Hello,

We sell pool equipment online and need a corded robot that cleans the floor, walls and waterline of private pools. It is for owners with smooth tile, liner or polyester, in pools of up to 10 x 5 m and 3 m deep. We expect to sell 20,000 a year at a middle price, so cost matters, but a returned machine costs us more than a slightly dearer part.

One programme of two hours should cover the whole pool, and a 10 m length should take no more than 75 seconds. The robot must hold at least 3 litres of leaves and keep back sand down to 0.15 mm. Owners should empty it without tools, and must not be able to put anything back the wrong way round.

It runs from our existing poolside box: 30 V DC, 150 W at most, cutting off above 5 A. Our 15 m floating cable is 7.5 mm thick, and its robot end is yours to design. People haul the machine up by the cable, so that joint must stand 200 N. The robot lives in chlorinated water of up to 30 °C and in the sun, and must be sealed to IP68 at 3 m.

One person lifts it out, so it may weigh 10 kg at most without its water, which must run out by itself. Packed, it must fit a space of 480 x 480 x 340 mm and survive drops of 0.8 m in its carton. Leaks, torn cables and parts broken in the post are what we see in returns.

The manufacturer is a contract maker of garden and household appliances, with a toolroom, plastics and rubber moulding, sheet metal, machining, welding and electronics assembly. It buys castings, extrusions, sintered parts, springs, foams, textiles, motors and cable sets from regular suppliers.

Regards,
Product management

# The design

**What the pool and the parcel ask**

1. **Load cases.** Depth: 3 m of water is 0.3 bar on every seal. Lifting: 9 kg of robot and about 3 kg of water still draining, jerked at 2.5 times its weight, is 12 x 9.81 x 2.5 = 294 N, or about 150 N at each handle pivot. Carton drop: 9 x 9.81 x 0.8 = 71 J. Wall: the robot must weigh almost nothing in water, yet be pressed on.

**Holding on and picking up**

2. **One vertical pump does both jobs.** It draws water through a slot under the front half and throws it out of the top, so the reaction presses the robot to floor or wall. At 16 m³/h the slot of 220 x 38 mm draws at 0.53 m/s, several times the sinking speed of coarse sand. The throat's vanes leave about 2,700 mm², so the jet leaves at 1.65 m/s and pushes with 4.4 kg/s x 1.65 = 7.3 N.

3. **A propeller, not a centrifugal wheel.** For 0.5 m of head at 2,850 rpm the specific speed is 2850 x √0.00444 / 0.5^0.75 = 320, which is axial-pump territory. The propeller is 62 mm across, in a column of about 65 mm.

4. **Filter before pump.** Water climbs a narrowing duct, lifts a silicone flap and leaves the basket through 100 micron mesh. The basket holds about 3.5 litres up to its rim. It comes out upward with the lid; a hatch underneath would mean turning over a dripping 9 kg machine. A tongue on the duct stands in the basket's inlet. Turned end for end, the basket lands on it and the lid cannot be locked. The lid alone could still go on back to front, so a key stands 13 mm above the front of the basket's rim. In a turned lid it meets the floor of the button's pocket and keeps the lid 7.5 mm too high.

**Moving and turning**

5. **Tracks and sponge rollers.** Four wheels would need a second gear train to drive the front axle; toothed tracks carry the drive there and also bear between the axles. PVC brushes slide on smooth wet tile, so the rollers are PVA sponge.

6. **One traction motor.** Two would steer properly, but add a gear motor of about 0.65 kg, a bridge and another sealed shaft that can leak. With one, a float in the right pod sets the small underwater weight to the left. The tracks then slip unequally at a wall, and the robot backs down on a new line. The price is coverage that only pool tests can prove.

7. **Gears.** The motor turns at 70 rpm. The 17-tooth pinion and idler and the 29-tooth wheel give 70 x 17/29 = 41 rpm. At the track's 40.5 mm pitch radius that is 10.4 m/min. The shaft lies 100 mm from the wheel's axis. A single pair would need a 127 mm gear on a shaft only 48 mm above the floor, so there is an idler.

8. **Torque.** Underwater weight, cable drag and scrubbing should ask for about 30 N, or 1.2 N m at the wheels (estimate). The motor's 3 N m becomes 3 x 29/17 = 5.1 N m before losses. At its 4.5 N m peak the pinion's teeth carry 4.5/0.02125 = 212 N, which is about 22 MPa at the root of acetal teeth 13 mm wide. If the rear roller jams, the 8 mm hexagon axle takes the whole peak of 7.7 N m, at about 80 MPa; the roller's ABS hub on it is the weaker link, to be tested.

**Keeping water out**

9. **One sealed block.** Both motors and the board share a glass-filled PP case with a single O-ring. At 3 m the water presses the cover on with 158 x 131 mm x 0.03 MPa = 620 N, measured at the O-ring. Each shaft has two pressure-lip seals rated for 1 bar, with grease between them. A rubber slinger keeps grit off the pump's pair.

10. **Pump motor.** The case is 75 mm deep inside, so a short brushless motor of 63 x 65 mm is bought: 0.3 N m against an estimated 0.17 for propeller and seals. It hangs on a 3 mm aluminium plate that spreads its heat over the wetted cover. At an estimated 1.7 K/W and 21 W lost, it reaches 30 + 36 = 66 °C.

11. **Supply.** Pump at its rating and traction at its limit would take 3.7 + 1.6 = 5.3 A, so the controller is to throttle the pump to stay under the box's 5 A; its program isn't in the model yet.

12. **Cable.** A 12 mm square collar moulded on the cable is shut in a clamp on the well's wall, so pull and twist never reach the M12 plug. At 200 N it bears on about 70 mm², or 3 MPa. A sleeve takes the bending where the cable leaves the body.

**Handle and lid**

13. **Folding float handle.** Foam high above the body keeps the robot upright, but a fixed handle would stand 459 mm high, too much for the carton. It folds forward or back on to the pods, at about 300 mm. With 150 N at the very tip, each pivot post sees 150 x 15.5 / 100 mm³ = 23 MPa.

14. **Lid lock.** Folding the basket handle turns its hooks under two studs, and a sprung button holds it down. The handle that lifts the basket is therefore also the lock.

**Making 20,000 a year**

- Hood, apron, pod, skirt and side plate each fit both ends or both sides: one mould, 40,000 shots.
- Sunlit covers: ASA, 2.5 mm walls, drafted. Chassis and side plates: ABS, 3 mm; the chassis mould has four slides for its side bosses.
- Wheels, gears and pivots: moulded acetal; the wheel's hexagon is broached straight after moulding.
- Tracks: moulded TPU, 1 % short, so no tensioner is needed.
- Pump mount: stamped. Axles: sawn hexagon bar, ends turned and tapped. Pinion driver: sintered stainless.
- Drain flaps, gasket and mesh: die-cut. Roller tubes and sponges: cut from stock.
- Bought: motors, seals, bushes, connector, cable set and stainless screws.

**Assembly and service**

1. Fit gear motor, seals, socket and board in the case; hang the pump motor under the cover; close the case and leak-test it.
2. Add propeller, column and guard.
3. Put drain flaps and gasket on the chassis, the flap under the floor with two screws, slide the block between its floor rails, screw it down, and fit the aprons.
4. Fit the right side plate, swing in both rollers, then fit the left side plate.
5. Fit pinion, knuckles, wheels, idler, tracks and caps.
6. Fit skirts, float, pods and hoods; plug in and clamp the cable.
7. Fit the pivot pins, lower in the lid with its basket, and close the handle round its pivots.

Emptying needs no tools. A worn sponge roller needs one side's covers, track, wheels and side plate off, and the cap and screw of the wheel at its other end, which is slow; I accept that for a stiff, simple frame.

**Check against the brief**

- 10 m in 75 s: met, 58 s without slip.
- Whole pool in two hours: to be tested; random turning is the main risk.
- Walls and waterline: to be tested. The floats' peeling moment takes about 7 N of hold-down and the jet gives 7.3 N; inlet suction adds some. The estimated 5.4 N of underwater weight also needs grip: with the jet alone a friction coefficient of 5.4/7.3 = 0.74, to be measured on wet tile, liner and polyester. Foam and weight are to be trimmed on first samples.
- 3 litres: met, about 3.5. Sand of 0.15 mm: met by the 0.1 mm mesh for all that enters by the inlet. The gaps round the lid and the cable let in some water that passes the mesh by; how much sand comes with it is to be tested. Two drain slots of 10 x 3 mm in the floor would add about 0.08 m³/h at 0.2 kPa of suction if they were open. A third silicone flap, the same piece as at the sides, lies under them, and the pump's suction shuts it. The slots are beside the motor case, as under it there is no room for the bosses of the flap's screws.
- No tools: met. No wrong refitting: met. The tongue on the duct sets the basket, and the key on the basket's rim sets the lid. A turned lid stands 7.5 mm too high; even with the duct's gasket pressed quite flat, 7.5 - 2.8 = 4.7 mm are left, and the hooks have only 0.6 mm of play under their studs.
- 30 V, 150 W, 5 A: met in normal running, at about 1.1 + 2.2 = 3.3 A; at a stall it relies on the controller's throttling, to be tested.
- IP68 at 3 m: shaft seals rated above it; each case leak-tested, the type with its connector to be tested at depth.
- Water at 30 °C: 66 °C at the motor, to be tested. The controller is to stop at 70 °C, and the traction motor's 1.1 x 30 - 22 = 11 W of heat in the same case must still be added to the sum.
- Sun and chlorine: to be tested on covers, sponges and seals, and on the wheels, gears and handle pivots, as chlorine attacks acetal.
- 200 N on the cable: to be tested.
- 10 kg: met, 9 kg. Self-draining: met for the body through the two side flaps, down to their sill; whether the last 7 mm of water on the floor pushes open the flap under the slots is to be tested. The 1.5 litres of sponge keep some water; it must be weighed, and the buyer asked whether it counts.
- 480 x 480 x 340 mm: not shown for the packed machine. The robot is about 428 x 420 x 300 with the handle folded, which leaves 26, 30 and 20 mm a side for carton and padding; these and a place for the 15 m cable are still to be drawn.
- 0.8 m drops: to be tested with the carton. Stopping within 20 mm means at least 0.8/0.02 = 40 g, for which handle pivots and motor mounts must first be worked out.
- Middle price: not costed.

design.py (build123d, millimetres) builds the pieces and their assembly, and ends with product, the parts list, where each made piece names the folder of its shop programs. Its other words: bodies: what moves as one, the first standing still; joins: how the copies of a body hold; joints: a tree, each at 0 in the pose drawn; after: joints that move first; holds_by: the pair that keeps a setting, or hand, or load; stops: copies that meet at the end of a range; couples: gears, screws, belts and cables; rolls: how it runs on the floor; springs: their two ends; cables: drawn only; order: each copy with the way it comes from, and how far; show: about six seconds of the product at work; comes_out: pulls right out; along: threaded on before the wire is fixed; in_place: wound, tied or threaded where it sits; limbs: a latch, tab or flap that bends as part of its piece; yearly: how many are made in a year; spec: the ratings, loads, sizes and flows of such a product; drives: what moves each axis; tools: tool points with their payload. Part 1 of 3:

FILE: design.py
"""Corded pool cleaning robot: two sponge rollers, two tracks, one traction motor, one pump."""
import functools
import math

from build123d import *

# x runs along the rollers, the front is -y. End pieces are drawn for +y and side pieces for +x, and turned round for the other copy.

WALL = 2.5  # covers
FRAME_WALL = 3.0  # chassis and side plates
DRAFT, SHUT_OFF = 0.6, 3  # on walls; on the edges of openings, where the mould's halves shut on each other
CORNER, FRAME_CORNER, ROOT = 1.2, 1.5, 0.8  # inside radii: between the walls of covers, of the frame, and at the roots of ribs and bosses
PILOT, CLEAR, BOSS = 3.4, 4.6, 8.4  # 4.2 thread-forming screws: core hole, clearance hole, boss
SMALL_PILOT, SMALL_CLEAR, SMALL_BOSS = 2.3, 3.4, 6.4  # the same for 2.9 screws
PEG = 4  # locating pegs
WAVE_T = 0.5  # wave washers, pressed flat
SEAT = 3  # how long a lightly loaded moulded seat runs without draft
LEAD = 0.8  # lead-in chamfers

# Running gear
AXLE_Y, AXLE_Z = 162.5, 42.5
TRACK_X, TRACK_W = 177.5, 37
MODULE, PINION_TEETH, IDLER_TEETH, WHEEL_TEETH, BACKLASH = 2.5, 17, 17, 29, 0.3
WHEEL_R, WHEEL_STEP = MODULE * (WHEEL_TEETH / 2 + 1), 360 / WHEEL_TEETH  # the track lies on the tips of the wheel's teeth
TRACK_TEETH, TOOTH_ROOT, TOOTH_TIP, TOOTH_H = 103, 5.6, 2.6, 3.4
TRACK_STRETCH = 1.4  # the track is drawn as moulded; the wheels stretch it by this much on radius, which is 1 % and about 30 N a run
PITCH_R = 2 * AXLE_Y / math.pi * WHEEL_TEETH / (TRACK_TEETH - WHEEL_TEETH) - TRACK_STRETCH  # on the band's neutral axis, so that stretched it has the wheel's pitch
LAND_R, TOOTH_R = WHEEL_R - TRACK_STRETCH, WHEEL_R - TRACK_STRETCH - TOOTH_H  # inside of the track, tips of its teeth
TREAD_COUNT, TREAD_DEPTH = 64, 1.8  # each a wavy groove and a loop, from the left and the right edge in turn
TREAD_WAVE = [(-11.2, -20), (-8.8, -20), (-8.2, -7, 25), (-3.4, 8, 25), (-2.7, 20), (-5.1, 20), (-5.8, 8, 25), (-10.6, -7, 25)]
TREAD_LOOP = [(-5.9, -20), (-3.5, -20), (-1.2, -5, 1.1), (1.2, -5, 1.1), (3.5, -20), (5.9, -20), (2.9, -1, 3), (-2.9, -1, 3)]
FRONT_TURN, REAR_TURN = -0.5 * WHEEL_STEP, 2.5 * WHEEL_STEP  # where a spoke of each axle points, from +y toward +z
ROLLER_HALF, ROLLER_TUBE, ROLLER_WALL, ROLLER_FLANGE, ROLLER_PLUG = 145, 63, 2, 80, 20
AXLE_AF, AXLE_BORE, AXLE_HALF, AXLE_TAP, AXLE_TIP = 8, 8.1, 184, 12, 7  # its ends are chamfered down to the tip
SHAFT_WASHER = (5.3, 20, 1.2)  # screwed on the end of axle and drive shaft
WHEEL_BUSH, PINION_BUSH = (16, 18, 12, 24, 1), (25, 28, 16.5, 35, 1.5)  # flanged plain bushes: bore, outside, length, flange and its thickness
THRUST_X, END_FLOAT = 161, 0.8  # the faces of their flanges; wheels and pinion float that far each way
GEAR_X, GEAR_W = THRUST_X + END_FLOAT, 13  # pinion and idler
HUB_X, FLANGE_X, FLANGE_R, RIM_X, RIM_BORE = 148, (157, 158.7), 40.5, 196.3, 62.4  # wheel: end of the hub, inner flange, outer face
CAP_X, CAP_R, CAP_H, CAP_SCREW_R, CAP_SINK = RIM_X + 0.5, 39, 6, 22, 3
CAP_SPOKE = [(6.5, -11.3, 9), (28, -7.5, 3), (28, 7.5, 3)]  # one arm of the three-pointed pocket
CAP_SCOOP = [(15, 0, 13), (26.8, -22.6, 1), (46, 0, 33), (26.8, 22.6, 1)]
DRIVE_Z, IDLER_SLEEVE, SLEEVE_WALL, SLEEVE_X = 48, 22, 1, (GEAR_X - 0.3, GEAR_X + GEAR_W + 0.5)  # the idler runs on a stainless tube
DRIVER_AF, DRIVER_FIT, DRIVER_PLAY = 16, 0.1, 0.4  # the hexagon that drives the pinion; its play on the shaft, and on each side in the pinion
IDLER_Y = AXLE_Y - MODULE * (IDLER_TEETH + WHEEL_TEETH) / 2
DRIVE_Y = IDLER_Y - math.sqrt((MODULE * (PINION_TEETH + IDLER_TEETH) / 2) ** 2 - (DRIVE_Z - AXLE_Z) ** 2)

# White body: the outline on the middle plane (y, z, radius), and how far each corner draws back and down at the sides
BODY_HALF, BODY_EDGE = 145.5, 5
BODY_LINE = [(0, 256.4, 940), (186, 231, 18), (203, 160, 170), (201, 125, 7), (140, 112, 0)]
BODY_FALL = [(0, 22), (27, 9), (29, 0), (29, 3), (29, 0)]
KNUCKLE_HALF, HOOD_LIP_Y, HOOD_LIP_Z, HOOD_SIDE_Y, HOOD_SIDE_Z = 34, 153, 115.2, 141, 199  # the white body is split into two hoods and two knuckles
WELL_X, WELL_Y = 116, 147
LID_SEAT, LID_HALF, LID_LIFT = 2.6, 126.5, 190
LID_LINE = [(LID_HALF, 270), (LID_HALF, 220, 8), (105.3, 193.7, 8), (72, 193.7, 3), (55, 205.7, 5)]  # seen from the end; it follows the hood's draft
SEAT_LINE = [(LID_HALF + 0.7, 272), (LID_HALF + 0.7, 218, 8), (105.3, 188.7, 10)]
ISLAND_LINE = [(53, 202, 5), (84, 180)]
PANEL_LINE = [(99, 152, 9), (123, 110)]
HOOD_SCREWS = [(x, z) for x in (-119, 119) for z in (142, 178)]

# Side covers: outlines (y, z, radius) at stations along x; flanks as a profile (x, z) swept on a plan radius
COVER_X, COVER_SEAT_X, HALF_WIDTH = 146, 176, 210
POD_LINES = {COVER_X: [(0, 214, 2800), (144, 208.5, 13), (154.5, 131, 6), (0, 128.4, 4000)], 212: [(0, 212.5, 1800), (132, 204.5, 8), (144.5, 132.5, 5), (0, 129.4, 3000)]}
POD_FLANK, POD_PLAN, POD_EDGE = [(HALF_WIDTH, 120), (HALF_WIDTH, 160, 280), (199, 222)], 1750, 4
POD_PANEL, POD_PANEL_PLAN = [(0, 201, 1500), (123, 196, 6), (131, 143, 6), (0, 135, 900)], 780
SKIRT_LINES = {COVER_X: [(139, 128.2), (178, 93, 3), (180, -20)], 194: [(133, 127.5), (176, 92, 3), (178, -20)], 203.5: [(127, 127.2), (173, 86, 3), (175, -20)], 214: [(122, 115), (168, 79, 3), (170, -20)]}
SKIRT_FLANK, SKIRT_PLAN, SKIRT_Z = [(207, -25), (HALF_WIDTH, 60, 900), (HALF_WIDTH, 140)], 2300, 6
SKIRT_SCOOP, SCOOP_X = [(91, 90, 16), (192, 87), (192, -8), (152, -8), (100, 32, 60)], 200.5
SKIRT_STEP = [(84, 33, 10), (104, -10)]
ARCH_R, FENDER_X = 41, 158
POD_SCREWS = [(-84, 172), (84, 172)]
POD_FLOAT, POD_FLOAT_X, POD_POST = (104, 150, 190, 8), 193, 15.4  # half length, foot, top, corner; only the right pod has one, on its posts
SKIRT_SCREWS = [(-95, 137), (0, 137), (95, 137)]  # behind the pod
SKIRT_PEGS = [(-137, 95), (137, 95), (0, 58)]

# Apron over each roller
APRON_HALF = 148.6
APRON_LINE = [(109, 15), (110, 73, 40), (122, 98, 40), (151, 112.5)]
FIN_X, FIN_W = (-85.5, 0, 85.5), 2.0
FIN_LINE = [(108.5, 52), (114, 77, 30), (137, 93.5, 30), (167, 94.5, 4), (167.5, 103, 4), (158, 110), (146.5, 111), (121, 98.4), (109, 73)]
APRON_SCREWS, APRON_SEAT_Y = [(-104, 86), (104, 86)], 112.2

# Float handle: rows from the grip to the foot (inner x, z; outer x, z; half depth; blend), heights from the pivot
PIVOT_Z, FOOT_R, HANDLE_SWING = 239, 16, 86.5
HANDLE_ROWS = [(56, 194.5, 57, 220.4, 19.5, 6), (99, 182.8, 97, 219, 47.5, 7), (128, 179.5, 148, 215.5, 48.5, 22), (153, 176, 199.5, 208.5, 48, 17),
               (157, 139, 201.5, 141, 44, 14), (163, 85, 197, 83, 20, 9), (165.5, -20, 187.5, -20, 14, 0)]
HANDLE_SCREW, HANDLE_SEAT = (174, 17), 4
HANDLE_DRAIN_X, HANDLE_DRAIN_D = 182, 5
HANDLE_VENT = (63, 73, 1.5)  # a slot in the top seam on each side lets the air out: its ends and half width
HANDLE_PEGS = [(28, 206), (78, 202), (180, 70)]
CAP_TIP = (85, 219.3)
CAP_LINE = [(0, 0), (21, 9, 10), (35, 26, 20), (36, 92, 60), (31, 124, 20), (0, 153)]  # half width; along the diagonal from the top tip
KNUCKLE_X, KNUCKLE_END, KNUCKLE_R = 128.5, 157, 16
PIN_D, PIN_HEAD, PIN_X, POST_D = 14, 18, 172, 9.8
KNUCKLE_FOOT, KNUCKLE_SEAT_X, KNUCKLE_SCREWS = 166, 143.2, [(-22, 174), (22, 174)]  # its outer wall is clamped between chassis and side plate
KNUCKLE_RIBS, KNUCKLE_LIP_Z, TONGUE_HALF, TONGUE_Z = (-19.5, 19.5), 223, 13, 208
CABLE_D, CABLE_X, CABLE_Y, NOTCH_HALF, NOTCH_Z = 7.5, 132.5, 28, 5, 186  # the floating cable rises in a notch of chassis and knuckle
RELIEF_D, RELIEF_Z, RELIEF_L = 10.6, 206, 33  # the sleeve on it there

# Lid
WINDOW_LINE = [(104, 5, 3), (103, -70, 300), (96, -123, 12), (0, -141, 300)]
WINDOW_T = 2
NOSE_LINE = [(0, -122, 90), (30, -117, 9), (65, -42, 150), (65, 65, 64)]
NOSE_RISE, FUNNEL_THROAT, THROAT_Z, FUNNEL_HOLE, VANES = 4, 33, 238, 54, 12
BADGE_LINE = [(13, -103, 6), (18, -74, 5)]
LID_BARS = (-147, -153, -159)
FUNNEL_SCREWS, FUNNEL_SEAT = [(0, -88), (-38, -52), (38, -52)], 237
GRIP_Z, GRIP_SWING, GRIP_SEAT = 226, 90, 6
GRIP_BOW = [(63, 24, 2), (46.5, 67.5, 60), (49, 88, 76), (74.8, 46, 6)]
GRIP_LINE = [*GRIP_BOW[2:], (126, 46), (126, -10), (116, -10), (116, 24), *GRIP_BOW[:2]]
GRIP_LUG_X, GRIP_PIN, GRIP_PIN_HOLE, STUD_D, STUD_Z, LEDGE_Z = 121, 4, 3.96, 5.6, 213.2, 216
GRIP_LUG = [(-7.3, 235), (-7, 222, 3), (3.5, 215.8), (3.5, 209.8), (-4, 209.8), (-4, 204.5, 1), (9.5, 204.5, 4), (10.3, 215), (10.5, 224.5, 3), (32.5, 229.5, 2), (32.7, 234.6), (10.6, 235)]  # the hook, and a rib along the arm
GRIP_SPRING_R, GRIP_SPRING_WIRE, GRIP_SPRING_X, GRIP_SPRING_TIPS = 5.2, 0.6, (116.8, 119.3), [(21, LEDGE_Z + 0.3), (21, 233.9)]
BUTTON_HALF, BUTTON_Y, BUTTON_FLOOR, BUTTON_TRAVEL, BUTTON_POSTS = 27, (90, 116), 230, 3.5, [(-14, 102), (14, 102)]
BUTTON_FOOT = BUTTON_FLOOR - WALL - 0.3
BUTTON_TONGUE_Z, BUTTON_WIRE, BUTTON_SPRING = 244.2, 0.6, (6, 15, 18.5)  # spring: diameter, fitted and free length
SPRING_PLAY, SPRING_CHEEK, SPRING_RIB = 0.3, 1.6, 1.4  # it lies between two cheeks on the lid and under a rib in the button
SPRING_AT = (0, BUTTON_Y[0] + 2.5, BUTTON_FLOOR + SPRING_PLAY + BUTTON_SPRING[0] / 2)
SPRING_SEAT_Y, SPRING_ROOM = SPRING_AT[1] + BUTTON_SPRING[1], BUTTON_SPRING[0] + 2 * SPRING_PLAY
RING_X, RING_Y, RING_Z, RING_CORNER = 112, 116, 204, 7.6  # wall under the lid that takes the basket
LID_VENT, LID_VENT_ANGLES = (59, 67.5, -7, 7), (68, 112)  # the air under the lid leaves between funnel and basket handle
BARBS, BARB_HALF, BARB_Z, BARB_H, BARB_DEPTH = (-66, 66), 16, 209, 4, 1.5  # the windows' middles, half width, sill and height; how far the barbs reach in

# Basket
BASKET_Z, BASKET_TOP, BASKET_FOOT, BASKET_WALL, BASKET_BAR, BASKET_POST = 116, 214, (94, 98), 2.2, 8, (15, 21)  # the post in each side: width at its foot and top
RIM_GAP, RIM_CORD, RIM_GROOVE, RIM_LAND = 2.6, 3.5, 4.6, 1.6  # a sponge cord in a groove of the rim seals it in the lid, squeezed by 30 %
BASKET_RIM, RIM_TOP = (RING_X - RIM_GAP, RING_Y - RIM_GAP), BASKET_TOP + RIM_GROOVE + 2 * RIM_LAND
RIM_KEY = (8, 235)  # half width and top of a key on the front of the rim; a lid put on back to front meets it with the floor of the button's pocket
SLEEVE_R, CHIMNEY_TOP, FLAP_SCREWS = 45, 134, [(x, -54.5) for x in (-55, 0, 55)]
MESH_T, FLAP_T, BASKET_GATE = 0.5, 1, (28, -44)
LEAF_T, FLAP_HINGE = 3, (-63, -59)  # the inlet flap is a stiff leaf on a thin hinge

# Chassis
FLOOR_Z, TUB_X, PLATE_X = 14, 131, 149
TUB_LINE = [(104, FLOOR_Z, 5), (105.3, 77, 35), (117, 102, 25), (148.5, 119, 8), (150.1, 270)]
INLET_W, INLET_Y, DUCT_W, DUCT_Y, INLET_LUGS = 220, (-94, -56), 170, (-87, -59), (-25, 25)
GASKET_W, GASKET_T, DUCT_TOP = 4, 4, BASKET_Z - 2.8  # the basket squeezes a foam gasket on the duct by 30 %
KEY_HALF, KEY_GAP, KEY_TOP = 6, 1.2, BASKET_Z + 10  # a tongue on the duct stands in the basket's chimney, so that the basket goes in one way only
FLOOR_RIBS, FLOOR_RING = 122, 27
PLATE_LINE = [(120, 186, 8), (120, 126, 4), (201.5, 62.5, 38.5), (201.5, 3.5, 38.5), (140, 3.5, 30), (112, 10, 30)]
PLATE_RIM_X, PLATE_BOSS_X, BUSH_SEAT_X = 157.5, 160, 154  # the bushes' seats are straight from there outward
PLATE_SCREWS = [(-86, 26), (86, 26), (-104, 160), (104, 160), (0, 100)]
IDLER_RIBS, IDLER_RIB_LINE = (-8, 0, 8), [(151, 11.5), (157.3, 11.5), (160.6, 16), (160.6, 69), (157.3, 74), (157.3, 118), (151, 118)]  # clear of the track
PLATE_RIB_Z, PLATE_RIB_YS = 118.1, (-41, 41)
PLATE_PEGS = [(-84, 92), (84, 92)]
GUIDE_SCREWS = [(-28, 20), (28, 20)]
DRAIN, DRAIN_X, DRAIN_PEGS = (22, 24, 48), 133, [(-15, 57), (15, 57)]  # half width, sill, head
DRAIN_SLOTS, DRAIN_BAR = 4, 2  # bars behind each flap bear the pump's suction
FLOOR_FLAP, FLOOR_SLOTS = (92, 41), [(80, 11), (104, 11)]  # a third drain flap lies under two slots in the floor, beside the motor block
FLOOR_FLAP_SCREWS = [(FLOOR_FLAP[0] + x, FLOOR_FLAP[1] - y) for x, y in DRAIN_PEGS]

# Motor block
CASE_WALL, CASE_Z, CASE_TOP, COVER_T = 3.2, 18, 96, 3.5
COVER_TOP = CASE_TOP + COVER_T
CASE_X, CASE_Y, CASE_FLANGE = (-105, 45), (-34, 89.5), 15  # inside at the rim
CASE_LINE = [(CASE_X[0], CASE_Y[0], 6), (CASE_X[1], CASE_Y[0], 6), (CASE_X[1], CASE_Y[1], 6), (CASE_X[0], CASE_Y[1], 3)]
CASE_SCREWS = [(x, y) for x in (-96, -52, -8, 36) for y in (CASE_Y[0] - 10.5, CASE_Y[1] + 10.5)] + [(x, y) for x in (CASE_X[0] - 10.5, CASE_X[1] + 10.5) for y in (-18, 33, 84)]
CASE_FEET = [(-80, -24), (35, -24), (35, 82), (-80, 33)]
SEAL_OD, SEAL_W, CORD = 22, 7, 3  # DIN 3760 lip seals, two on each shaft with grease between them
GEARBOX_D, GEARBOX_L, TRACTION_CAN, GEARBOX_X = 45, 42, 55, CASE_X[0] + 1
GEARBOX_SCREWS = [(DRIVE_Y + u * 13.5, DRIVE_Z + v * 13.5) for u in (-1, 1) for v in (-1, 1)]
GEARBOX_WALL, MOTOR_PILOT, TAPPED = 4.4, 6, 11  # each motor's pilot stands in the bore of its seals; TAPPED: depth of the motors' M4 holes
DRIVE_BOSS, DRIVE_BOSS_X = 28.4, 131.5  # round the drive's seals; its end centres the block in the chassis's wall
DRIVE_SHAFT, DRIVE_FLAT, DRIVE_OUT, DRIVE_GRIP = 10, 8.5, 42, 12
PUMP_D, PUMP_L, PUMP_SHAFT, PUMP_END, PUMP_FLAT = 63, 65, 8, 6, 5
PUMP_TABS = (8, 0, -8)  # supply, return and speed input
PUMP_SCREWS = [(22.5, 0), (0, 22.5), (-22.5, 0), (0, -22.5)]
MOUNT_SCREWS, MOUNT_T = [(x, y) for x in (-28, 28) for y in (-24, 24)] + [(-92, -22), (-92, 77), (-30, 77), (32, 77)], 3
MOUNT_LINE = [(CASE_X[0] + 3.5, CASE_Y[0] + 3.5, 4), (CASE_X[1] - 3.5, CASE_Y[0] + 3.5, 4), (CASE_X[1] - 3.5, CASE_Y[1] - 3.5, 4), (CASE_X[0] + 3.5, CASE_Y[1] - 3.5, 4)]
PUMP_Z = CASE_TOP - MOUNT_T
SEAL_Z, TOWER_D, TOWER_TOP = PUMP_Z + MOTOR_PILOT, 28.4, 114.5
SLINGER_D, SLINGER_BORE, SLINGER_T = 28, PUMP_SHAFT - 0.6, 2  # stretched on the shaft over the seals
PROP_Z, PROP_GRIP, PROP_D, PROP_HUB, PROP_PITCH, BLADES = 154, 20, 62, 13, 62, 3
COLUMN_ID, COLUMN_BASE, COLUMN_Z, COLUMN_TOP, COLUMN_FOOT_R, COLUMN_LEGS = 65, 106, 146, 214, 44, (90, 210, 330)
COLUMN_FEET = [(COLUMN_FOOT_R * math.cos(math.radians(a)), COLUMN_FOOT_R * math.sin(math.radians(a))) for a in COLUMN_LEGS]
COLUMN_RING_R, SLOT_W, SLOT_ANGLES = 40.5, 10, (-34.5, -11.5, 11.5, 34.5)
GUARD_TOP, GUARD_R, GUARD_COLLAR = 224, 34.1, 41
WELD_BITE, WELD_DEPTH = 0.25, 1  # the shear joint between guard and column: its interference a side, and how far the guard sinks as it is welded
GUARD_VANE = [(5, -0.9), (18, -0.9, 30), (32.8, 5.2), (32.1, 6.9), (17.6, 0.9, 28), (5, 0.9)]
SOCKET_AT, SOCKET_X = (54, 56), CASE_X[1] + CASE_WALL  # M12 panel socket in the case's end wall
COLLAR_W, COLLAR_L, CLAMP_Z, CLAMP_T, CLAMP_REACH, CLAMP_BOSS_X = 12, 10, 120, 3, 14.5, 142  # a square collar on the cable, shut in a clamp on the well's wall, takes its pull and twist
CLAMP_SCREWS, CLAMP_EARS = [(SOCKET_AT[0] + s * CLAMP_REACH, CLAMP_Z) for s in (-1, 1)], (20.5, 8.6)  # half length and half width
BOARD_AT, BOARD_SIZE, BOARD_T, BOARD_HOLES = (-69, 2, 37), (62, 66), 1.6, [(x, y) for x in (-26.5, 26.5) for y in (-28.5, 28.5)]
BOARD_CORNER, BOARD_PLUGS = 2, [(-17, 25), (23, 16), (23, 4)]  # pin 1 of the supply, traction and pump plugs
VH_PITCH, XH_PITCH = 3.96, 2.5  # no two are alike: JST VH with two pins, JST XH with two, JST VH with three


# ---------------------------------------------------------------- sketches and features

def spot(axis, u, v, w):
    """The point (u, v) of a sketch that lies square to the axis, at w along it."""
    return Vector(*{"x": (w, u, v), "y": (u, w, v), "z": (u, v, w)}[axis])


def outline(axis, w, points, inset=0.0):
    """A closed sketch through corners (u, v, radius), set in by inset. axis may be a Plane."""
    place = (lambda p: spot(axis, p.X, p.Y, w)) if isinstance(axis, str) else (lambda p: axis.from_local_coords((p.X, p.Y, w)))
    corners = [Vector(p[0], p[1]) for p in points]
    turn = math.copysign(1, sum(p.cross(q).Z for p, q in zip(corners, corners[1:] + corners[:1])))
    runs = []
    for k, p in enumerate(corners):
        a, b = (p - corners[k - 1]).normalized(), (corners[(k + 1) % len(corners)] - p).normalized()
        bend = math.atan2(a.cross(b).Z, a.dot(b))
        p += Vector(-a.Y - b.Y, a.X + b.X) * (turn * inset / (1 + a.dot(b)))
        r = max(points[k][2] - inset * math.copysign(1, bend) * turn, 0.3) if len(points[k]) > 2 and points[k][2] else 0
        t = r * math.tan(abs(bend) / 2)
        runs.append([p - a * t, p + (b - a).normalized() * (r / math.cos(bend / 2) - r), p + b * t] if r else [p])
    edges = []
    for run, after in zip(runs, runs[1:] + runs[:1]):
        if len(run) == 3:
            edges.append(Edge.make_three_point_arc(*map(place, run)))
        edges.append(Edge.make_line(place(run[-1]), place(after[0])))
    return Wire(edges)


def both(half):
    """An outline from its half at u >= 0."""
    return list(half) + [(-p[0], *p[1:]) for p in reversed(half) if p[0]]


def rect(u0, u1, v0, v1, r=0):
    return [(u0, v0, r), (u1, v0, r), (u1, v1, r), (u0, v1, r)]


def pattern(points, count):
    """Corners repeated round the origin."""
    turns = [2 * math.pi * k / count for k in range(count)]
    return [(p[0] * math.cos(t) - p[1] * math.sin(t), p[0] * math.sin(t) + p[1] * math.cos(t), *p[2:]) for t in turns for p in points]


def hexagon(af):
    return pattern([(af / math.sqrt(3), 0)], 6)


def taper(length, draft=DRAFT):
    return abs(length) * math.tan(math.radians(draft))


def prism(axis, points, a, b, draft=0.0, inset=0.0):
    """An extrusion from a to b, which narrows toward b by the draft."""
    base = outline(axis, a, points, inset)
    if draft:
        return Solid.make_loft([base, outline(axis, b, points, inset + taper(b - a, draft))], ruled=True)
    return Solid.extrude(Face(base), spot(axis, 0, 0, b - a) if isinstance(axis, str) else axis.z_dir * (b - a))


def block(x0, x1, y0, y1, z0, z1):
    return prism("z", rect(x0, x1, y0, y1), z0, z1)


def rod(axis, at, a, b, d, draft=0.0):
    """A round boss or hole of diameter d at a, which narrows toward b by the draft."""
    plane = Plane(spot(axis, *at, a), z_dir=spot(axis, 0, 0, b - a))
    return Solid.make_cone(d / 2, d / 2 - taper(b - a, draft), abs(b - a), plane) if draft else Solid.make_cylinder(d / 2, abs(b - a), plane)


def turned(axis, at, profile):
    """A profile (radius, place along the axis, corner radius) revolved."""
    way, out = spot(axis, 0, 0, 1), spot(axis, 0, -1, 0)
    plane = Plane(spot(axis, *at, 0), x_dir=out, z_dir=out.cross(way))
    return Solid.revolve(Face(outline(plane, 0, profile)), 360, Axis(plane.origin, way))


def boss(axis, at, mouth, root, outside=BOSS, hole=PILOT):
    """A screw boss, cored to its root."""
    return rod(axis, at, mouth, root, outside - 0.6, -0.6) - rod(axis, at, mouth, root, hole + 0.1, DRAFT)


def edges_on(shape, plane):
    """The edges of shape that lie in that plane."""
    return [e for e in shape.edges() if all(abs(plane.to_local_coords(e @ t).Z) < 1e-3 for t in (0, 0.3, 0.7))]


def creases(shape, hollow):
    """The sharp edges of shape: its inside corners if hollow, else its outside ones."""
    faces, found = {}, []
    for face in shape.faces():
        for edge in face.edges():
            faces.setdefault(edge, []).append(face)
    for edge, pair in faces.items():
        if len(pair) == 2:
            at = edge @ 0.5
            a, b = (face.normal_at(at) for face in pair)
            if a.get_angle(b) > 20 and (a.cross(b).dot(edge % 0.5) < 0) == hollow:
                found.append(edge)
    return found


def sunk(solid, shape, floor):
    """solid with a recess of that shape, down to the surface of floor."""
    return solid - (shape - floor)


# ---------------------------------------------------------------- the skin: each body at a depth under its outer surface

@functools.cache
def crown(depth):
    """The white body, running on past its sides."""
    def section(x):
        f = (x / BODY_HALF) ** 2
        return outline("x", x, both([(y - dy * f, z - dz * f, r) for (y, z, r), (dy, dz) in zip(BODY_LINE, BODY_FALL)]), depth)
    return Solid.make_loft([section(x) for x in (-156, -78, 0, 78, 156)])


@functools.cache
def hood_body(depth):
    """The rear half of the white body, with drafted sides and rounded edges."""
    plan = both([(BODY_HALF - depth + taper(10 + depth), -10 - depth), (BODY_HALF - depth - taper(220), 220)])
    body = crown(depth) & prism("z", plan, 90, 280)
    if BODY_EDGE - depth > 1:
        sides = [f for f in body.faces().filter_by(GeomType.PLANE) if abs(f.normal_at().X) > 0.99]
        body = body.fillet(BODY_EDGE - depth, [e for f in sides for e in f.edges() if e.center().Y > 0 and e.length > 0.01])
    return body


@functools.cache
def hood_skin(depth):
    """The same with the lid's seat, the finger recess and the lower panel sunk into it."""
    island = prism("y", both(ISLAND_LINE), 170, 235, inset=depth) & crown(1.3 + depth)
    body = hood_body(depth) - (prism("y", both(SEAT_LINE), -30, 230, -DRAFT, taper(30 + KNUCKLE_HALF) - 1.3 * depth) - crown(LID_SEAT + depth) - island)
    return sunk(body, prism("y", both(PANEL_LINE), 172 - depth, 230, inset=-depth), crown(1.4 + depth))


def flank(profile, plan, depth):
    """All that lies inboard of a side cover's crowned face."""
    side = Face(outline("y", 0, [(100, profile[0][1]), *profile, (100, profile[-1][1])], depth))
    axis = Axis((HALF_WIDTH - plan, 0, 0), (0, 0, 1))
    sweep = math.degrees(230 / plan)
    return Solid.revolve(side.rotate(axis, -sweep), 2 * sweep, axis)


@functools.cache
def pod_body(depth):
    body = Solid.make_loft([outline("x", x - depth, both(line), depth) for x, line in POD_LINES.items()], ruled=True) & flank(POD_FLANK, POD_PLAN, depth)
    body = body.fillet(POD_EDGE - depth, [e for e in body.edges() if e.bounding_box().min.X > 180])
    return sunk(body, prism("x", both(POD_PANEL), 190, 215, -8, 2 - depth), Pos(1.2, 0, 0) * flank(POD_FLANK, POD_PANEL_PLAN, depth))


def skirt_recesses(body, depth):
    """body less both scoops and the lower step."""
    scoop = prism("x", SKIRT_SCOOP, 211 - depth, SCOOP_X - depth, 48, -depth / 2)
    return sunk(body - [scoop, scoop.mirror(Plane.XZ)], prism("x", both(SKIRT_STEP), 203 - depth, 213, -45, 4 - depth / 2), flank(SKIRT_FLANK, SKIRT_PLAN, depth + 1.3))


@functools.cache
def skirt_body(depth):
    body = Solid.make_loft([outline("x", x - depth * (x == COVER_X), both(line), depth) for x, line in SKIRT_LINES.items()], ruled=True) & flank(SKIRT_FLANK, SKIRT_PLAN, depth)
    return skirt_recesses(body, depth)


def skirt_room():
    """Its inside, with a radius where top, fenders, flank and scoops meet."""
    stations, r = [x - back for x, back in zip(SKIRT_LINES, (WALL, 0, 0.6, 0.6))], WALL + 1.5
    room = Solid.make_loft([outline("x", x, both([(*top, r), (*nose[:2], r), foot]), WALL) for x, (top, nose, foot) in zip(stations, SKIRT_LINES.values())], ruled=True)
    room = room.fillet(2, [e for e in edges_on(room, Plane.YZ.offset(stations[2])) if e.center().Z > 0])
    room = room & flank(SKIRT_FLANK, SKIRT_PLAN, WALL) & block(120, 220, -200, 200, SKIRT_Z - 4, 140)
    room = skirt_recesses(room.fillet(CORNER, [e for e in creases(room, False) if e.bounding_box().min.X > RIM_X and e.center().Z > SKIRT_Z]), WALL)
    return room.fillet(CORNER, [e for e in creases(room, False) if e.center().X > SCOOP_X and abs(e.center().Y) > SKIRT_STEP[0][0] + 10 and 20 < e.center().Z < 90])


def mitres(line):
    """For each corner of a line in the plane y = 0, the step that moves both its legs 1 to their right."""
    normals = [(q - p).normalized().cross(Vector(0, -1, 0)) for p, q in zip(line, line[1:])]
    return [Vector(1, 0, 0), *((a + b) / (1 + a.dot(b)) for a, b in zip(normals, normals[1:])), Vector(-1, 0, 0)]


@functools.cache
def handle_loft(depth):
    """The +y half of the handle about its pivot, straight from row to row with a blend at each. It runs on past the parting."""
    rows = [(-xi, zi, -xo, *rest) for xi, zi, xo, *rest in HANDLE_ROWS[::-1]] + HANDLE_ROWS
    inside, outside = [Vector(r[0], 0, r[1]) for r in rows], [Vector(r[2], 0, r[3]) for r in rows]
    lean, back, sections = math.tan(math.radians(2.5)), -8 - 2 * depth, []
    for row, pi, mi, po, mo in zip(rows, inside, mitres(inside), outside, mitres(outside)):
        inner = lambda y, step=0: pi - mi * (depth + y * lean + step) + Vector(0, y, 0)
        outer = lambda y, step=0: po + mo * (depth + y * lean + step) + Vector(0, y, 0)
        top, ri, ro = row[4] - depth, max(5.5 + row[4] / 7 - depth, 1), max(5.5 + row[4] / 18 - depth, 1)
        sections.append([[inner(back), outer(back)], [outer(back), outer(top - ro)], [outer(top - ro), outer(top - 0.45 * ro), outer(top, 0.45 * ro), outer(top, ro)],
                         [outer(top, ro), inner(top, ri)], [inner(top, ri), inner(top, 0.45 * ri), inner(top - 0.45 * ri), inner(top - ri)], [inner(top - ri), inner(back)]])

    def toward(k, other):
        share = rows[k][5] / (outside[other] - outside[k]).length
        return [[p + (q - p) * share for p, q in zip(a, b)] for a, b in zip(sections[k], sections[other])]

    spans = [[toward(k, k + 1), toward(k + 1, k)] for k in range(len(rows) - 1)] + [[toward(k, k - 1), sections[k], toward(k, k + 1)] for k in range(1, len(rows) - 1)]
    faces = [Face.make_bezier_surface(list(strip)) for span in spans for strip in zip(*span)]
    ends = [Face(Wire([Edge.make_bezier(*points) for points in end])) for end in (sections[0], sections[-1])]
    return Solid(Shell(faces + ends)).fix()


@functools.cache
def handle_body(depth):
    """The same with its round feet and the barrels that meet the knuckles."""
    r = FOOT_R - depth
    end = prism("x", rect(-30, 30, -40, 0), -210, 210) - rod("x", (0, 1), -210, 210, 2 * r + 1)
    barrels = rod("x", (0, 0), -178, 178, 2 * r - 3.4) - prism("y", rect(-KNUCKLE_END, KNUCKLE_END, -30, 30), -20, 20, -0.7, -0.2 - depth)
    return handle_loft(depth) - end + barrels


CAP_PLANE = Plane((CAP_TIP[0], 0, CAP_TIP[1]), x_dir=(1, 0, -0.92), z_dir=(0.92, 0, 1))


def cap_outline(inset):
    return prism(CAP_PLANE, [(v, u, *r) for u, v, *r in both(CAP_LINE)], -14, 90, 0.7, inset - 0.5)


def cap_zone(inset):
    """Where the grey cap covers the handle's corner."""
    return cap_outline(inset) - prism("y", [(50, 90), (184, 90), (184, 199), (50, 203)], -60, 60)


def knuckle_body(depth):
    """A length of the body's side rail with the dome on it. It straddles the chassis's wall."""
    lip = lambda x, z: (x + (tub_x(z) - FRAME_WALL - x) * depth / WALL, z)  # its back lies on that wall
    foot = KNUCKLE_FOOT - depth
    sides = [lip(LID_HALF + 0.7, 260), lip(LID_HALF + 1.65, foot), (BODY_HALF + 0.3 - depth, foot), (BODY_HALF - 0.8 - depth, 260)]
    rail = crown(depth) & prism("y", sides, -50, 50) & prism("x", both([(KNUCKLE_HALF - 0.8 + 2 * depth, 160), (KNUCKLE_HALF + 0.3 + 2 * depth, 260)]), 120, 150)
    rail = rail.fillet(BODY_EDGE - depth, [e for e in rail.edges() if e.bounding_box().min.X > 140 and e.bounding_box().min.Z > 220])
    if depth == WALL:  # the inside corner behind its lip
        rail = rail.fillet(CORNER, [e for e in rail.edges() if e.bounding_box().max.X < 135 and e.bounding_box().min.Z > 220])
    x0, x1, r = KNUCKLE_X + depth, BODY_HALF + 2, KNUCKLE_R - depth
    dome = turned("x", (0, PIVOT_Z), [(0, x0), (r, x0, r - 3), (r, x1), (0, x1)]) - block(100, 170, -30, 30, 200, PIVOT_Z)
    flare = prism("z", [(x0, -r, r - 3), (x1, -r), (x1, r), (x0, r, r - 3)], PIVOT_Z, PIVOT_Z - 12 - depth, -2)
    return rail + ((dome + flare) & prism("y", [(x - 0.7, z) for x, z in sides], -30, 30))


def window_zone(inset):
    return prism("z", both(WINDOW_LINE), 215, 270, inset=inset) - prism("z", both(NOSE_LINE), 210, 275, inset=3 - inset)


def grip_zone(inset):
    return prism("z", both(GRIP_LINE), 262, 222, 1, inset - 0.35)


def grip_band(front):
    """The basket handle's plan, running on past its ends, with its front edge moved back that far."""
    return both([*GRIP_BOW[2:], (140, GRIP_BOW[3][1]), *((x, y + front, *r) for x, y, *r in [(140, GRIP_BOW[0][1]), *GRIP_BOW[:2]])])


def grip_seat(depth, draft):
    return prism("z", grip_band(-1.6), 222, 262, -draft, -0.2 - depth)


def button_plan(travel):
    return both([(BUTTON_HALF, BUTTON_Y[0] - 4, 3), (BUTTON_HALF, 104 + travel, 20), (BUTTON_HALF - 4, BUTTON_Y[1] + travel, 4)])


@functools.cache
def lid_skin(depth):
    """The body's top with the seats of window, basket handle and button sunk into it."""
    body = sunk(crown(depth), grip_seat(depth, 1.5), crown(GRIP_SEAT + depth))
    if depth in (0, WALL):  # the seat's inside corners, on top and underneath
        body = body.fillet(1, [e for e in creases(body, depth == 0) if abs(e.center().X) < 139 and 10 < e.center().Y < 100 and e.center().Z > LEDGE_Z and abs((e % 0.5).Z) < 0.7])
    body = sunk(body, window_zone(-0.4 - depth), crown(WINDOW_T + 0.1 + depth))
    return body - prism("z", button_plan(BUTTON_TRAVEL), BUTTON_FLOOR - depth, 260, -1, -0.4 - depth)


def lid_outline():
    stations = [(-230, -taper(230 - KNUCKLE_HALF)), (-KNUCKLE_HALF, 0), (KNUCKLE_HALF, 0), (230, -taper(230 - KNUCKLE_HALF))]
    return Solid.make_loft([outline("y", y, both(LID_LINE), inset) for y, inset in stations], ruled=True)


def tub_x(z):
    """The outside of the chassis's side wall at that height."""
    return TUB_X + taper(z - FLOOR_Z)


def tub_y(z):
    """The outside of its upper end wall."""
    (y0, z0, _), (y1, z1) = TUB_LINE[-2:]
    return y0 + (y1 - y0) * (z - z0) / (z1 - z0)


def duct_mouth():
    return rect(-DUCT_W / 2, DUCT_W / 2, *DUCT_Y, 5)


def duct(depth):
    """The passage from the inlet up to the basket, grown by depth. At the top it leaves room for a lip under the gasket."""
    low = rect(-INLET_W / 2, INLET_W / 2, *INLET_Y, 9)
    return Solid.make_loft([outline("z", FLOOR_Z, low, -depth), outline("z", DUCT_TOP, duct_mouth(), WALL - GASKET_W - depth)], ruled=True)


def tub_sides(depth):
    """All that lies between the chassis's side walls."""
    return prism("y", both([(TUB_X - taper(14), 0), (tub_x(290), 290)]), -190, 190, inset=depth)


def tub_body(depth):
    return prism("x", both([*TUB_LINE[:-1], (tub_y(270 + 3 * depth), 270 + 3 * depth)]), -140, 140, inset=depth) & tub_sides(depth)


def basket_body(depth):
    """The tapered outside of the basket; deeper in, it runs on above the rim."""
    def side(k):
        lean = (BASKET_RIM[k] - BASKET_FOOT[k]) / (BASKET_TOP - BASKET_Z)
        return both([(BASKET_FOOT[k] + lean * (z - BASKET_Z) - depth, z) for z in (BASKET_Z + depth, BASKET_TOP + depth)])
    body = prism("y", side(0), -150, 150) & prism("x", side(1), -150, 150)
    return body.fillet(5 - depth, [e for e in body.edges() if abs(e.tangent_at().Z) > 0.5])


def case_body(depth):
    """The motor case without its flange; deeper in, it runs on above the rim."""
    return prism("z", CASE_LINE, CASE_TOP + depth, CASE_Z + depth, DRAFT, depth - CASE_WALL - taper(depth))


# ---------------------------------------------------------------- covers

def hood_openings():
    """What is cut from the hood: the knuckle's place, the well, the room for the pod and the chassis."""
    return [block(-170, 170, -40, KNUCKLE_HALF + 0.6, 80, 290), prism("z", both([(WELL_X + taper(WELL_Y, SHUT_OFF), 0), (WELL_X, WELL_Y, 5)]), 150, 290),
            *(prism("x", [(0, 80), (y, 80), (y, z), (0, z + taper(y, SHUT_OFF))], -170, 170) for y, z in ((HOOD_SIDE_Y, HOOD_SIDE_Z), (HOOD_LIP_Y, 127)))]


def make_hood():
    with BuildPart() as room:
        add(hood_skin(WALL))
        add([boss("y", at, tub_y(at[1]), 200) for at in HOOD_SCREWS], mode=Mode.SUBTRACT)
    with BuildPart() as hood:
        add(hood_skin(0))
        add(prism("y", both([(PANEL_LINE[0][0] - 4, PANEL_LINE[0][1] - 6, 6), (107, 128)]), 174, 230) & crown(0.4))  # raised field of the lower panel
        add(room.part, mode=Mode.SUBTRACT)
        add(hood_openings(), mode=Mode.SUBTRACT)
        split(bisect_by=Plane.XY.offset(HOOD_LIP_Z))  # a flat under the lip, for the gate
    return hood.part


def pod_openings():
    return [block(120, COVER_X + 0.2, -170, 170, 110, 230), prism("z", both([(128, 120), (124, 167)]), 120, 140).rotate(Axis.Z, -90)]


def make_pod():
    with BuildPart() as room:
        add(pod_body(WALL))
        add([boss("x", at, COVER_SEAT_X, 215) for at in POD_SCREWS], mode=Mode.SUBTRACT)
    with BuildPart() as pod:
        add(pod_body(0))
        add(room.part, mode=Mode.SUBTRACT)
        add(pod_openings(), mode=Mode.SUBTRACT)
    return pod.part


def make_pod_float():
    """The unbalanced float by which the robot changes its heading."""
    half, *rest = POD_FLOAT
    with BuildPart() as foam:
        add(prism("x", rect(-half, half, *rest), PLATE_RIM_X, POD_FLOAT_X, 2))
        add([rod("x", at, PLATE_RIM_X, POD_FLOAT_X, POD_POST - 1, 1) for at in POD_SCREWS], mode=Mode.SUBTRACT)
    return foam.part


def skirt_openings():
    """Lower edge, wheel arches, the fenders' inner edges and the room for the side plate."""
    arch = [rod("x", (AXLE_Y, AXLE_Z), 120, 220, 2 * ARCH_R), prism("x", [(AXLE_Y - 2, -30), (AXLE_Y - 2, 83), (200, 90), (200, -30)], 120, 220),
            rod("x", (AXLE_Y, AXLE_Z), 120, RIM_X + 1.2, 2 * (AXLE_Z + TRACK_STRETCH + 2))]
    plan = [(120, -200), (FENDER_X + 7, -200), (COVER_X + 0.3, -140), (COVER_X + 0.3, -125), (PLATE_BOSS_X, -124)]
    return [block(120, 220, -200, 200, -40, SKIRT_Z), *arch, *(a.mirror(Plane.XZ) for a in arch), prism("z", plan + [(x, -y) for x, y in plan[::-1]], -30, 150)]


def peg_socket(y, z, slot):
    """Slotted that far each way along y, for the pegs at the ends."""
    oval = lambda r: rect(y - r - slot, y + r + slot, z - r, z + r, r - 0.1)
    return prism("x", oval(BOSS / 2 - 0.3), COVER_SEAT_X, 215, -DRAFT) - prism("x", oval(PEG / 2 + 0.3), COVER_SEAT_X, 215, DRAFT)


def make_skirt():
    with BuildPart() as room:
        add(skirt_room())
        add([peg_socket(y, z, 1.2 if y else 0) for y, z in SKIRT_PEGS], mode=Mode.SUBTRACT)
        fillet([e for e in creases(room.part, False) if any(BOSS / 2 - 0.3 < math.dist(at, ((e @ 0.5).Y, (e @ 0.5).Z)) < BOSS / 2 + 1.5 for at in SKIRT_PEGS) and e.center().X > RIM_X], ROOT)
    with BuildPart() as skirt:
        add(skirt_body(0))
        add(room.part, mode=Mode.SUBTRACT)
        add(skirt_openings(), mode=Mode.SUBTRACT)
        fillet([e for e in creases(skirt.part, True) if e.length > AXLE_Y - ARCH_R and e.center().Z < AXLE_Z], CORNER)  # inside the lower step
        with BuildSketch(Plane.YZ.offset(PLATE_BOSS_X)):  # tabs behind the pod
            with Locations(*SKIRT_SCREWS):
                with Locations((0, -2)):
                    RectangleRounded(22, 18, 1.5)
                Circle(CLEAR / 2, mode=Mode.SUBTRACT)
        extrude(amount=WALL)
        fillet([e for e in creases(skirt.part, True) if e in edges_on(skirt.part, Plane.YZ.offset(PLATE_BOSS_X + WALL))], ROOT)
    return skirt.part


def apron_body(depth):
    """All that lies behind the apron's face."""
    return prism("x", [(60, 0), (APRON_LINE[0][0] - 0.2, 0), *APRON_LINE[1:3], (170, 122), (170, 140), (60, 140)], -APRON_HALF - 2 * depth, APRON_HALF + 2 * depth, inset=depth)


def apron_limits():
    """Its upper edge ends in a land, under the hood's lip."""
    return block(-170, 170, 90, HOOD_LIP_Y - 0.6, APRON_LINE[0][1], HOOD_LIP_Z - 0.5)


def make_apron():
    with BuildPart() as apron:
        add(apron_body(0))
        add(apron_body(WALL), mode=Mode.SUBTRACT)
        add(apron_limits(), mode=Mode.INTERSECT)
        for x in FIN_X:
            add(prism("x", FIN_LINE, x - 3, x + 3) & prism("z", [(x - FIN_W / 2, 170), (x + FIN_W / 2, 170), (x + FIN_W / 2 + taper(70), 100), (x - FIN_W / 2 - taper(70), 100)], 40, 120))
        add([rod("y", at, APRON_SEAT_Y, 132, 10.4, -1) & apron_body(1) for at in APRON_SCREWS])
        add([rod("y", at, 100, APRON_SEAT_Y, 7.4) for at in APRON_SCREWS] + [rod("y", at, APRON_SEAT_Y + 2, 140, 6.6, -1) for at in APRON_SCREWS], mode=Mode.SUBTRACT)
        add([rod("y", at, 110, 125, SMALL_CLEAR) for at in APRON_SCREWS], mode=Mode.SUBTRACT)
    return apron.part


# ---------------------------------------------------------------- float handle

def cable_notch():
    """Open to the well and to the rear, so that the cable is laid in with its plugs on; lid and hood close it."""
    return prism("z", rect(115, CABLE_X + NOTCH_HALF, CABLE_Y - NOTCH_HALF, 45, 3), 215, 260, -DRAFT)

def knuckle_rib(y):
    """Stands on the chassis's rim and stiffens the outer wall."""
    slab = prism("z", rect(120, 150, y - 1.1, y + 1.1), 245, 190, DRAFT)
    wall = prism("y", [(120, 180), (tub_x(230) + 0.7, 180), (tub_x(230) + 0.1, 235), (120, 235)], -40, 40) & crown(LID_SEAT + WALL + 0.05)
    return (slab & knuckle_body(WALL - 1)) - wall


def knuckle(cable):
    with BuildPart() as part:
        add(knuckle_body(0))
        add(knuckle_body(WALL), mode=Mode.SUBTRACT)
        add(prism("x", both([(40, 150), (40, KNUCKLE_LIP_Z), (TONGUE_HALF + 1, KNUCKLE_LIP_Z), (TONGUE_HALF, TONGUE_Z, 4)]), 120, 135), mode=Mode.SUBTRACT)  # the lip, with a tongue for the stud
        add([knuckle_rib(y) for y in KNUCKLE_RIBS])
        add(turned("x", (0, PIVOT_Z), [(0, BODY_HALF - 3.3), (KNUCKLE_R - 0.6, BODY_HALF - 3.3), (KNUCKLE_R - 0.9, KNUCKLE_END, 0.8), (KNUCKLE_R - 3.2, KNUCKLE_END), (KNUCKLE_R - 3.5, BODY_HALF + 0.3), (0, BODY_HALF + 0.3)]) - knuckle_body(WALL - 0.3))
        add(rod("x", (0, PIVOT_Z), PIN_X, BODY_HALF, POST_D, -DRAFT))  # post for the pivot pin
        add([prism("x", rect(-u, u, PIVOT_Z - v, PIVOT_Z + v), BODY_HALF, KNUCKLE_END - 0.5, 1) for u, v in ((1.1, 14), (14, 1.1))])  # webs from post to barrel
        add(rod("x", (0, PIVOT_Z), PIN_X, BODY_HALF + 0.5, PILOT + 0.1, DRAFT), mode=Mode.SUBTRACT)
        add(rod("x", (0, STUD_Z), GRIP_LUG_X - 0.5, LID_HALF + 2, STUD_D, -DRAFT))  # the lid's hook lies under this stud
        add([rod("x", at, PLATE_X, BODY_HALF - 1, BOSS + 1, -1) for at in KNUCKLE_SCREWS])
        corners = creases(part.part, True)
        ribs = [e for e in corners if abs(abs(e.center().Y) - KNUCKLE_RIBS[1]) < 2 and e.length > KNUCKLE_R]
        webs = [e for e in corners if BODY_HALF < e.bounding_box().min.X < BODY_HALF + 0.5 and math.hypot((e @ 0.5).Y, (e @ 0.5).Z - PIVOT_Z) < KNUCKLE_R - 2.8]
        for edges in (ribs, webs, [e for e in corners if e.is_closed and e.center().Z < KNUCKLE_LIP_Z]):
            fillet(edges, ROOT)
        add([rod("x", at, 140, PLATE_X, CLEAR) for at in KNUCKLE_SCREWS], mode=Mode.SUBTRACT)
        if cable:
            add(cable_notch(), mode=Mode.SUBTRACT)
    return part.part


def make_knuckle():
    return knuckle(False)


def make_cable_knuckle():
    return knuckle(True)


def make_pivot_pin():
    """A top hat over the knuckle's post; z = 0 is the post's end."""
    reach, bore = PIN_X - KNUCKLE_END + 0.2, (POST_D + 0.1) / 2
    with BuildPart() as pin:
        add(turned("z", (0, 0), [(CLEAR / 2, 0), (bore, 0), (bore + taper(reach), -reach), (PIN_D / 2 - taper(reach), -reach, 0.5), (PIN_D / 2, 0), (PIN_HEAD / 2, 0), (PIN_HEAD / 2, WALL, 0.8), (CLEAR / 2, WALL)]))
    return pin.part


def handle_line():
    """The handle's outer edge, seen from the front."""
    return both([(row[2], row[3], {3: 24, 2: 200}.get(k, 30)) for k, row in enumerate(HANDLE_ROWS[:-1])] + [HANDLE_ROWS[-1][2:4]])


def handle_ports():
    """In the seam: the water enters and leaves at the feet, the air at the grip."""
    x0, x1, half = HANDLE_VENT
    top = HANDLE_ROWS[0][3]
    return [port for s in (1, -1) for port in (rod("z", (s * HANDLE_DRAIN_X, 0), -FOOT_R - 3, 6 - FOOT_R, HANDLE_DRAIN_D), prism("z", rect(s * x0, s * x1, -half, half, half - 0.1), top - 6, top + 3))]


def make_handle_shell():
    """Front and back are one moulding: screw head and sockets on one side, nut and pegs on the other."""
    x, z = HANDLE_SCREW
    with BuildPart() as room:
        add(handle_body(WALL))
        add([rod("y", (s * x, z), -1, 25, 14, -1) for s in (1, -1)], mode=Mode.SUBTRACT)
        add([prism("y", rect(s * (PIN_X - 2.6), s * (PIN_X - 0.4), -20, z - 3), -2, 20, -DRAFT) for s in (1, -1)], mode=Mode.SUBTRACT)  # second bearing wall
        add([rod("y", at, -1, 50, PEG, -DRAFT) for at in HANDLE_PEGS], mode=Mode.SUBTRACT)
        add([rod("y", (-u, v), -1, 50, BOSS - 0.6, -DRAFT) - prism("y", [(p - u, q + v) for p, q in hexagon(PEG - 0.15)], -1, 50, DRAFT) for u, v in HANDLE_PEGS], mode=Mode.SUBTRACT)  # the round pegs crush the six flats
    with BuildPart() as shell:
        add(handle_body(0))
        add(prism("y", handle_line(), 2, 60, inset=9.5) - prism("y", handle_line(), 0, 62, inset=10.7) - block(-220, 220, 0, 70, -30, 6) - handle_loft(0.7), mode=Mode.SUBTRACT)  # line round the face
        add(room.part, mode=Mode.SUBTRACT)
        add(block(-220, 220, -40, 0, -40, 240), mode=Mode.SUBTRACT)
        add([cap_zone(-0.2), cap_zone(-0.2).mirror(Plane.YZ), *handle_ports()], mode=Mode.SUBTRACT)
        add([rod("x", (0, 0), s * 150, s * PIN_X, PIN_D + 0.4) for s in (1, -1)], mode=Mode.SUBTRACT)
        add([rod("y", (s * x, z), -1, 8, CLEAR) for s in (1, -1)], mode=Mode.SUBTRACT)
        add([rod("y", (-x, z), HANDLE_SEAT, 25, 8.8, -1), rod("y", (x, z), HANDLE_SEAT + 3, 25, 8.8, -1), prism("y", [(x + u, z + v) for u, v in hexagon(7.2)], HANDLE_SEAT, HANDLE_SEAT + 3)], mode=Mode.SUBTRACT)
        add([turned("y", at, [(0, -5), (PEG / 2 - 0.5, -5), (PEG / 2, -4.3), (PEG / 2, 0.5), (0, 0.5)]) for at in HANDLE_PEGS])
    return shell.part


def whole(half):
    """A solid of the handle's +y half, cut at the parting and mirrored."""
    half -= block(-260, 260, -90, 0, -60, 330)
    return half + half.mirror(Plane.XZ)


def make_handle_cap():
    """Its flange is trapped behind both shells; z is the corner's diagonal."""
    face = handle_loft(-0.6) & cap_zone(0)
    flange = handle_loft(WALL + 0.2) & cap_zone(-2.4)
    with BuildPart() as cap:
        add(CAP_PLANE.to_local_coords(whole(face + flange - handle_loft(WALL + 1.7) - (handle_loft(1.9) & cap_zone(2.2)))))
        split(bisect_by=Plane.YZ.offset(-2.3))  # a flat on the flange's tip, for the gate
    return cap.part


def make_handle_float():
    ends = prism("y", [(103, 105), (220, 105), (220, 230), (103, 230)], -1, 60, 2)
    with BuildPart() as foam:
        add(whole(handle_loft(WALL + 0.2) & ends & prism("y", handle_line(), -1, 60, 2.5, WALL + 2.2)))  # clear of the cap's flange
    return foam.part


# ---------------------------------------------------------------- lid

def ring_line():
    return rect(-RING_X, RING_X, -RING_Y, RING_Y, RING_CORNER)


def lid_ring():
    """The wall that takes the basket's rim, with a lead-in for its seal."""
    inside = Solid.make_loft([outline("z", z, ring_line(), inset) for z, inset in ((RING_Z, -LEAD), (RING_Z + 2, taper(2)), (255, taper(255 - RING_Z)))], ruled=True)
    return prism("z", ring_line(), RING_Z, 255, -DRAFT, -2) - inside


def lid_vents():
    return [prism("z", rect(*LID_VENT, 1.5), 232, 250, -1).rotate(Axis.Z, a) for a in LID_VENT_ANGLES]


def spring_channel():
    """The seat of the button's spring, with two cheeks that end clear of the pressed button's front wall."""
    half, mouth = SPRING_ROOM / 2, SPRING_AT[1] + BUTTON_TRAVEL + 0.5
    line = both([(half, SPRING_SEAT_Y), (half, mouth), (half + SPRING_CHEEK, mouth), (half + SPRING_CHEEK, SPRING_SEAT_Y + 2.2)])
    return prism("z", line, BUTTON_FLOOR - 1, BUTTON_FLOOR + 7.5, DRAFT, -0.03)


def make_lid():
    with BuildPart() as room:
        add(lid_skin(WALL))
        add(lid_ring(), mode=Mode.SUBTRACT)
        ring = [f for f in room.faces() if RING_Z - 1 < f.bounding_box().min.Z < RING_Z + 3 and f.bounding_box().max.Z > RIM_TOP]
        fillet(list(dict.fromkeys(e for f in ring for e in f.edges() if e.bounding_box().min.Z > RIM_TOP)), ROOT)
        fillet([e for e in room.edges() if e.length > BUTTON_HALF and abs(e.center().X) < 1 and BUTTON_Y[0] - 10 < e.center().Y < BUTTON_Y[1] + 10 and e.center().Z > BUTTON_FLOOR + WALL
                and not BUTTON_Y[0] < e.center().Y < BUTTON_Y[1] + BUTTON_TRAVEL], ROOT)  # round the button's pocket
        add([rod("z", at, FUNNEL_SEAT - 2, 255, 11, -1) for at in FUNNEL_SCREWS], mode=Mode.SUBTRACT)
        fillet([e for e in room.edges(Select.LAST) if e.bounding_box().min.Z > FUNNEL_SEAT and e.length < 40], ROOT)
    with BuildPart() as lid:
        add(lid_skin(0))
        add([prism("z", rect(-6, 6, y - 1, y + 1, 0.9), 228, 250) & crown(-0.7) for y in LID_BARS])  # thumb bars
        add(room.part, mode=Mode.SUBTRACT)
        add(lid_outline(), mode=Mode.INTERSECT)
        add(window_zone(3.5) - block(-120, 120, -160, -RING_Y + 3, 200, 280), mode=Mode.SUBTRACT)
        add(rod("z", (0, 0), 230, 260, 2 * FUNNEL_HOLE), mode=Mode.SUBTRACT)
        add(lid_vents(), mode=Mode.SUBTRACT)
        add([rod("z", at, FUNNEL_SEAT, 255, SMALL_BOSS + 0.4, -1) for at in FUNNEL_SCREWS] + [rod("z", at, 230, 240, SMALL_CLEAR) for at in FUNNEL_SCREWS], mode=Mode.SUBTRACT)
        for s in (1, -1):
            add(block(s * (RING_X + 3.4), s * 135, -13.5, GRIP_LINE[1][1] + 0.3, 222, 250), mode=Mode.SUBTRACT)  # room for the handle's end
            add(block(s * (RING_X + 3.4), s * 135, 40, 52, 222, 250) & crown(WALL - 0.1), mode=Mode.SUBTRACT)
            add(block(s * (RING_X + 1), s * (RING_X + 3.4), -13, 24, LEDGE_Z - 1, 250) & lid_skin(1))
            add([rod("x", (0, GRIP_Z), s * (GRIP_LUG_X - 0.4), s * (RING_X + 1), 8.6, -1), block(s * (RING_X + 1), s * (GRIP_LUG_X - 1), -13, 24, LEDGE_Z - 2.2, LEDGE_Z),
                 prism("z", rect(s * (RING_X + 1), s * (GRIP_LUG_X - 1), -10.2, -7.8), LEDGE_Z - 1, LEDGE_Z - 8, 1)])  # pivot boss; stop ledge and its rib
            add([rod("x", (0, GRIP_Z), s * 105, s * 125, GRIP_PIN_HOLE), *(block(s * 108, s * 118, y - BARB_HALF, y + BARB_HALF, BARB_Z, BARB_Z + BARB_H) for y in BARBS)], mode=Mode.SUBTRACT)
        add([prism("z", rect(x - 3.4, x + 3.4, y - SMALL_BOSS / 2, y + SMALL_BOSS / 2 + BUTTON_TRAVEL, 3.1), 224, BUTTON_FLOOR + 1) for x, y in BUTTON_POSTS], mode=Mode.SUBTRACT)
        add(spring_channel())
    return lid.part


def make_window():
    with BuildPart() as window:
        add(crown(0) & window_zone(0))
        add(crown(WINDOW_T), mode=Mode.SUBTRACT)
    return window.part


def nose(depth):
    return crown(depth - NOSE_RISE) & prism("z", both(NOSE_LINE), 225, 262, 3, depth - 1)


def bowl(depth):
    """The outlet: a throat that opens into a shallow funnel."""
    r, z = FUNNEL_THROAT + depth, THROAT_Z - 0.5 * depth
    return turned("z", (0, 0), [(0, GUARD_TOP + 1.5), (r - 0.2, GUARD_TOP + 1.5), (r, z, 5), (r + 28, z + 21), (0, z + 21)])
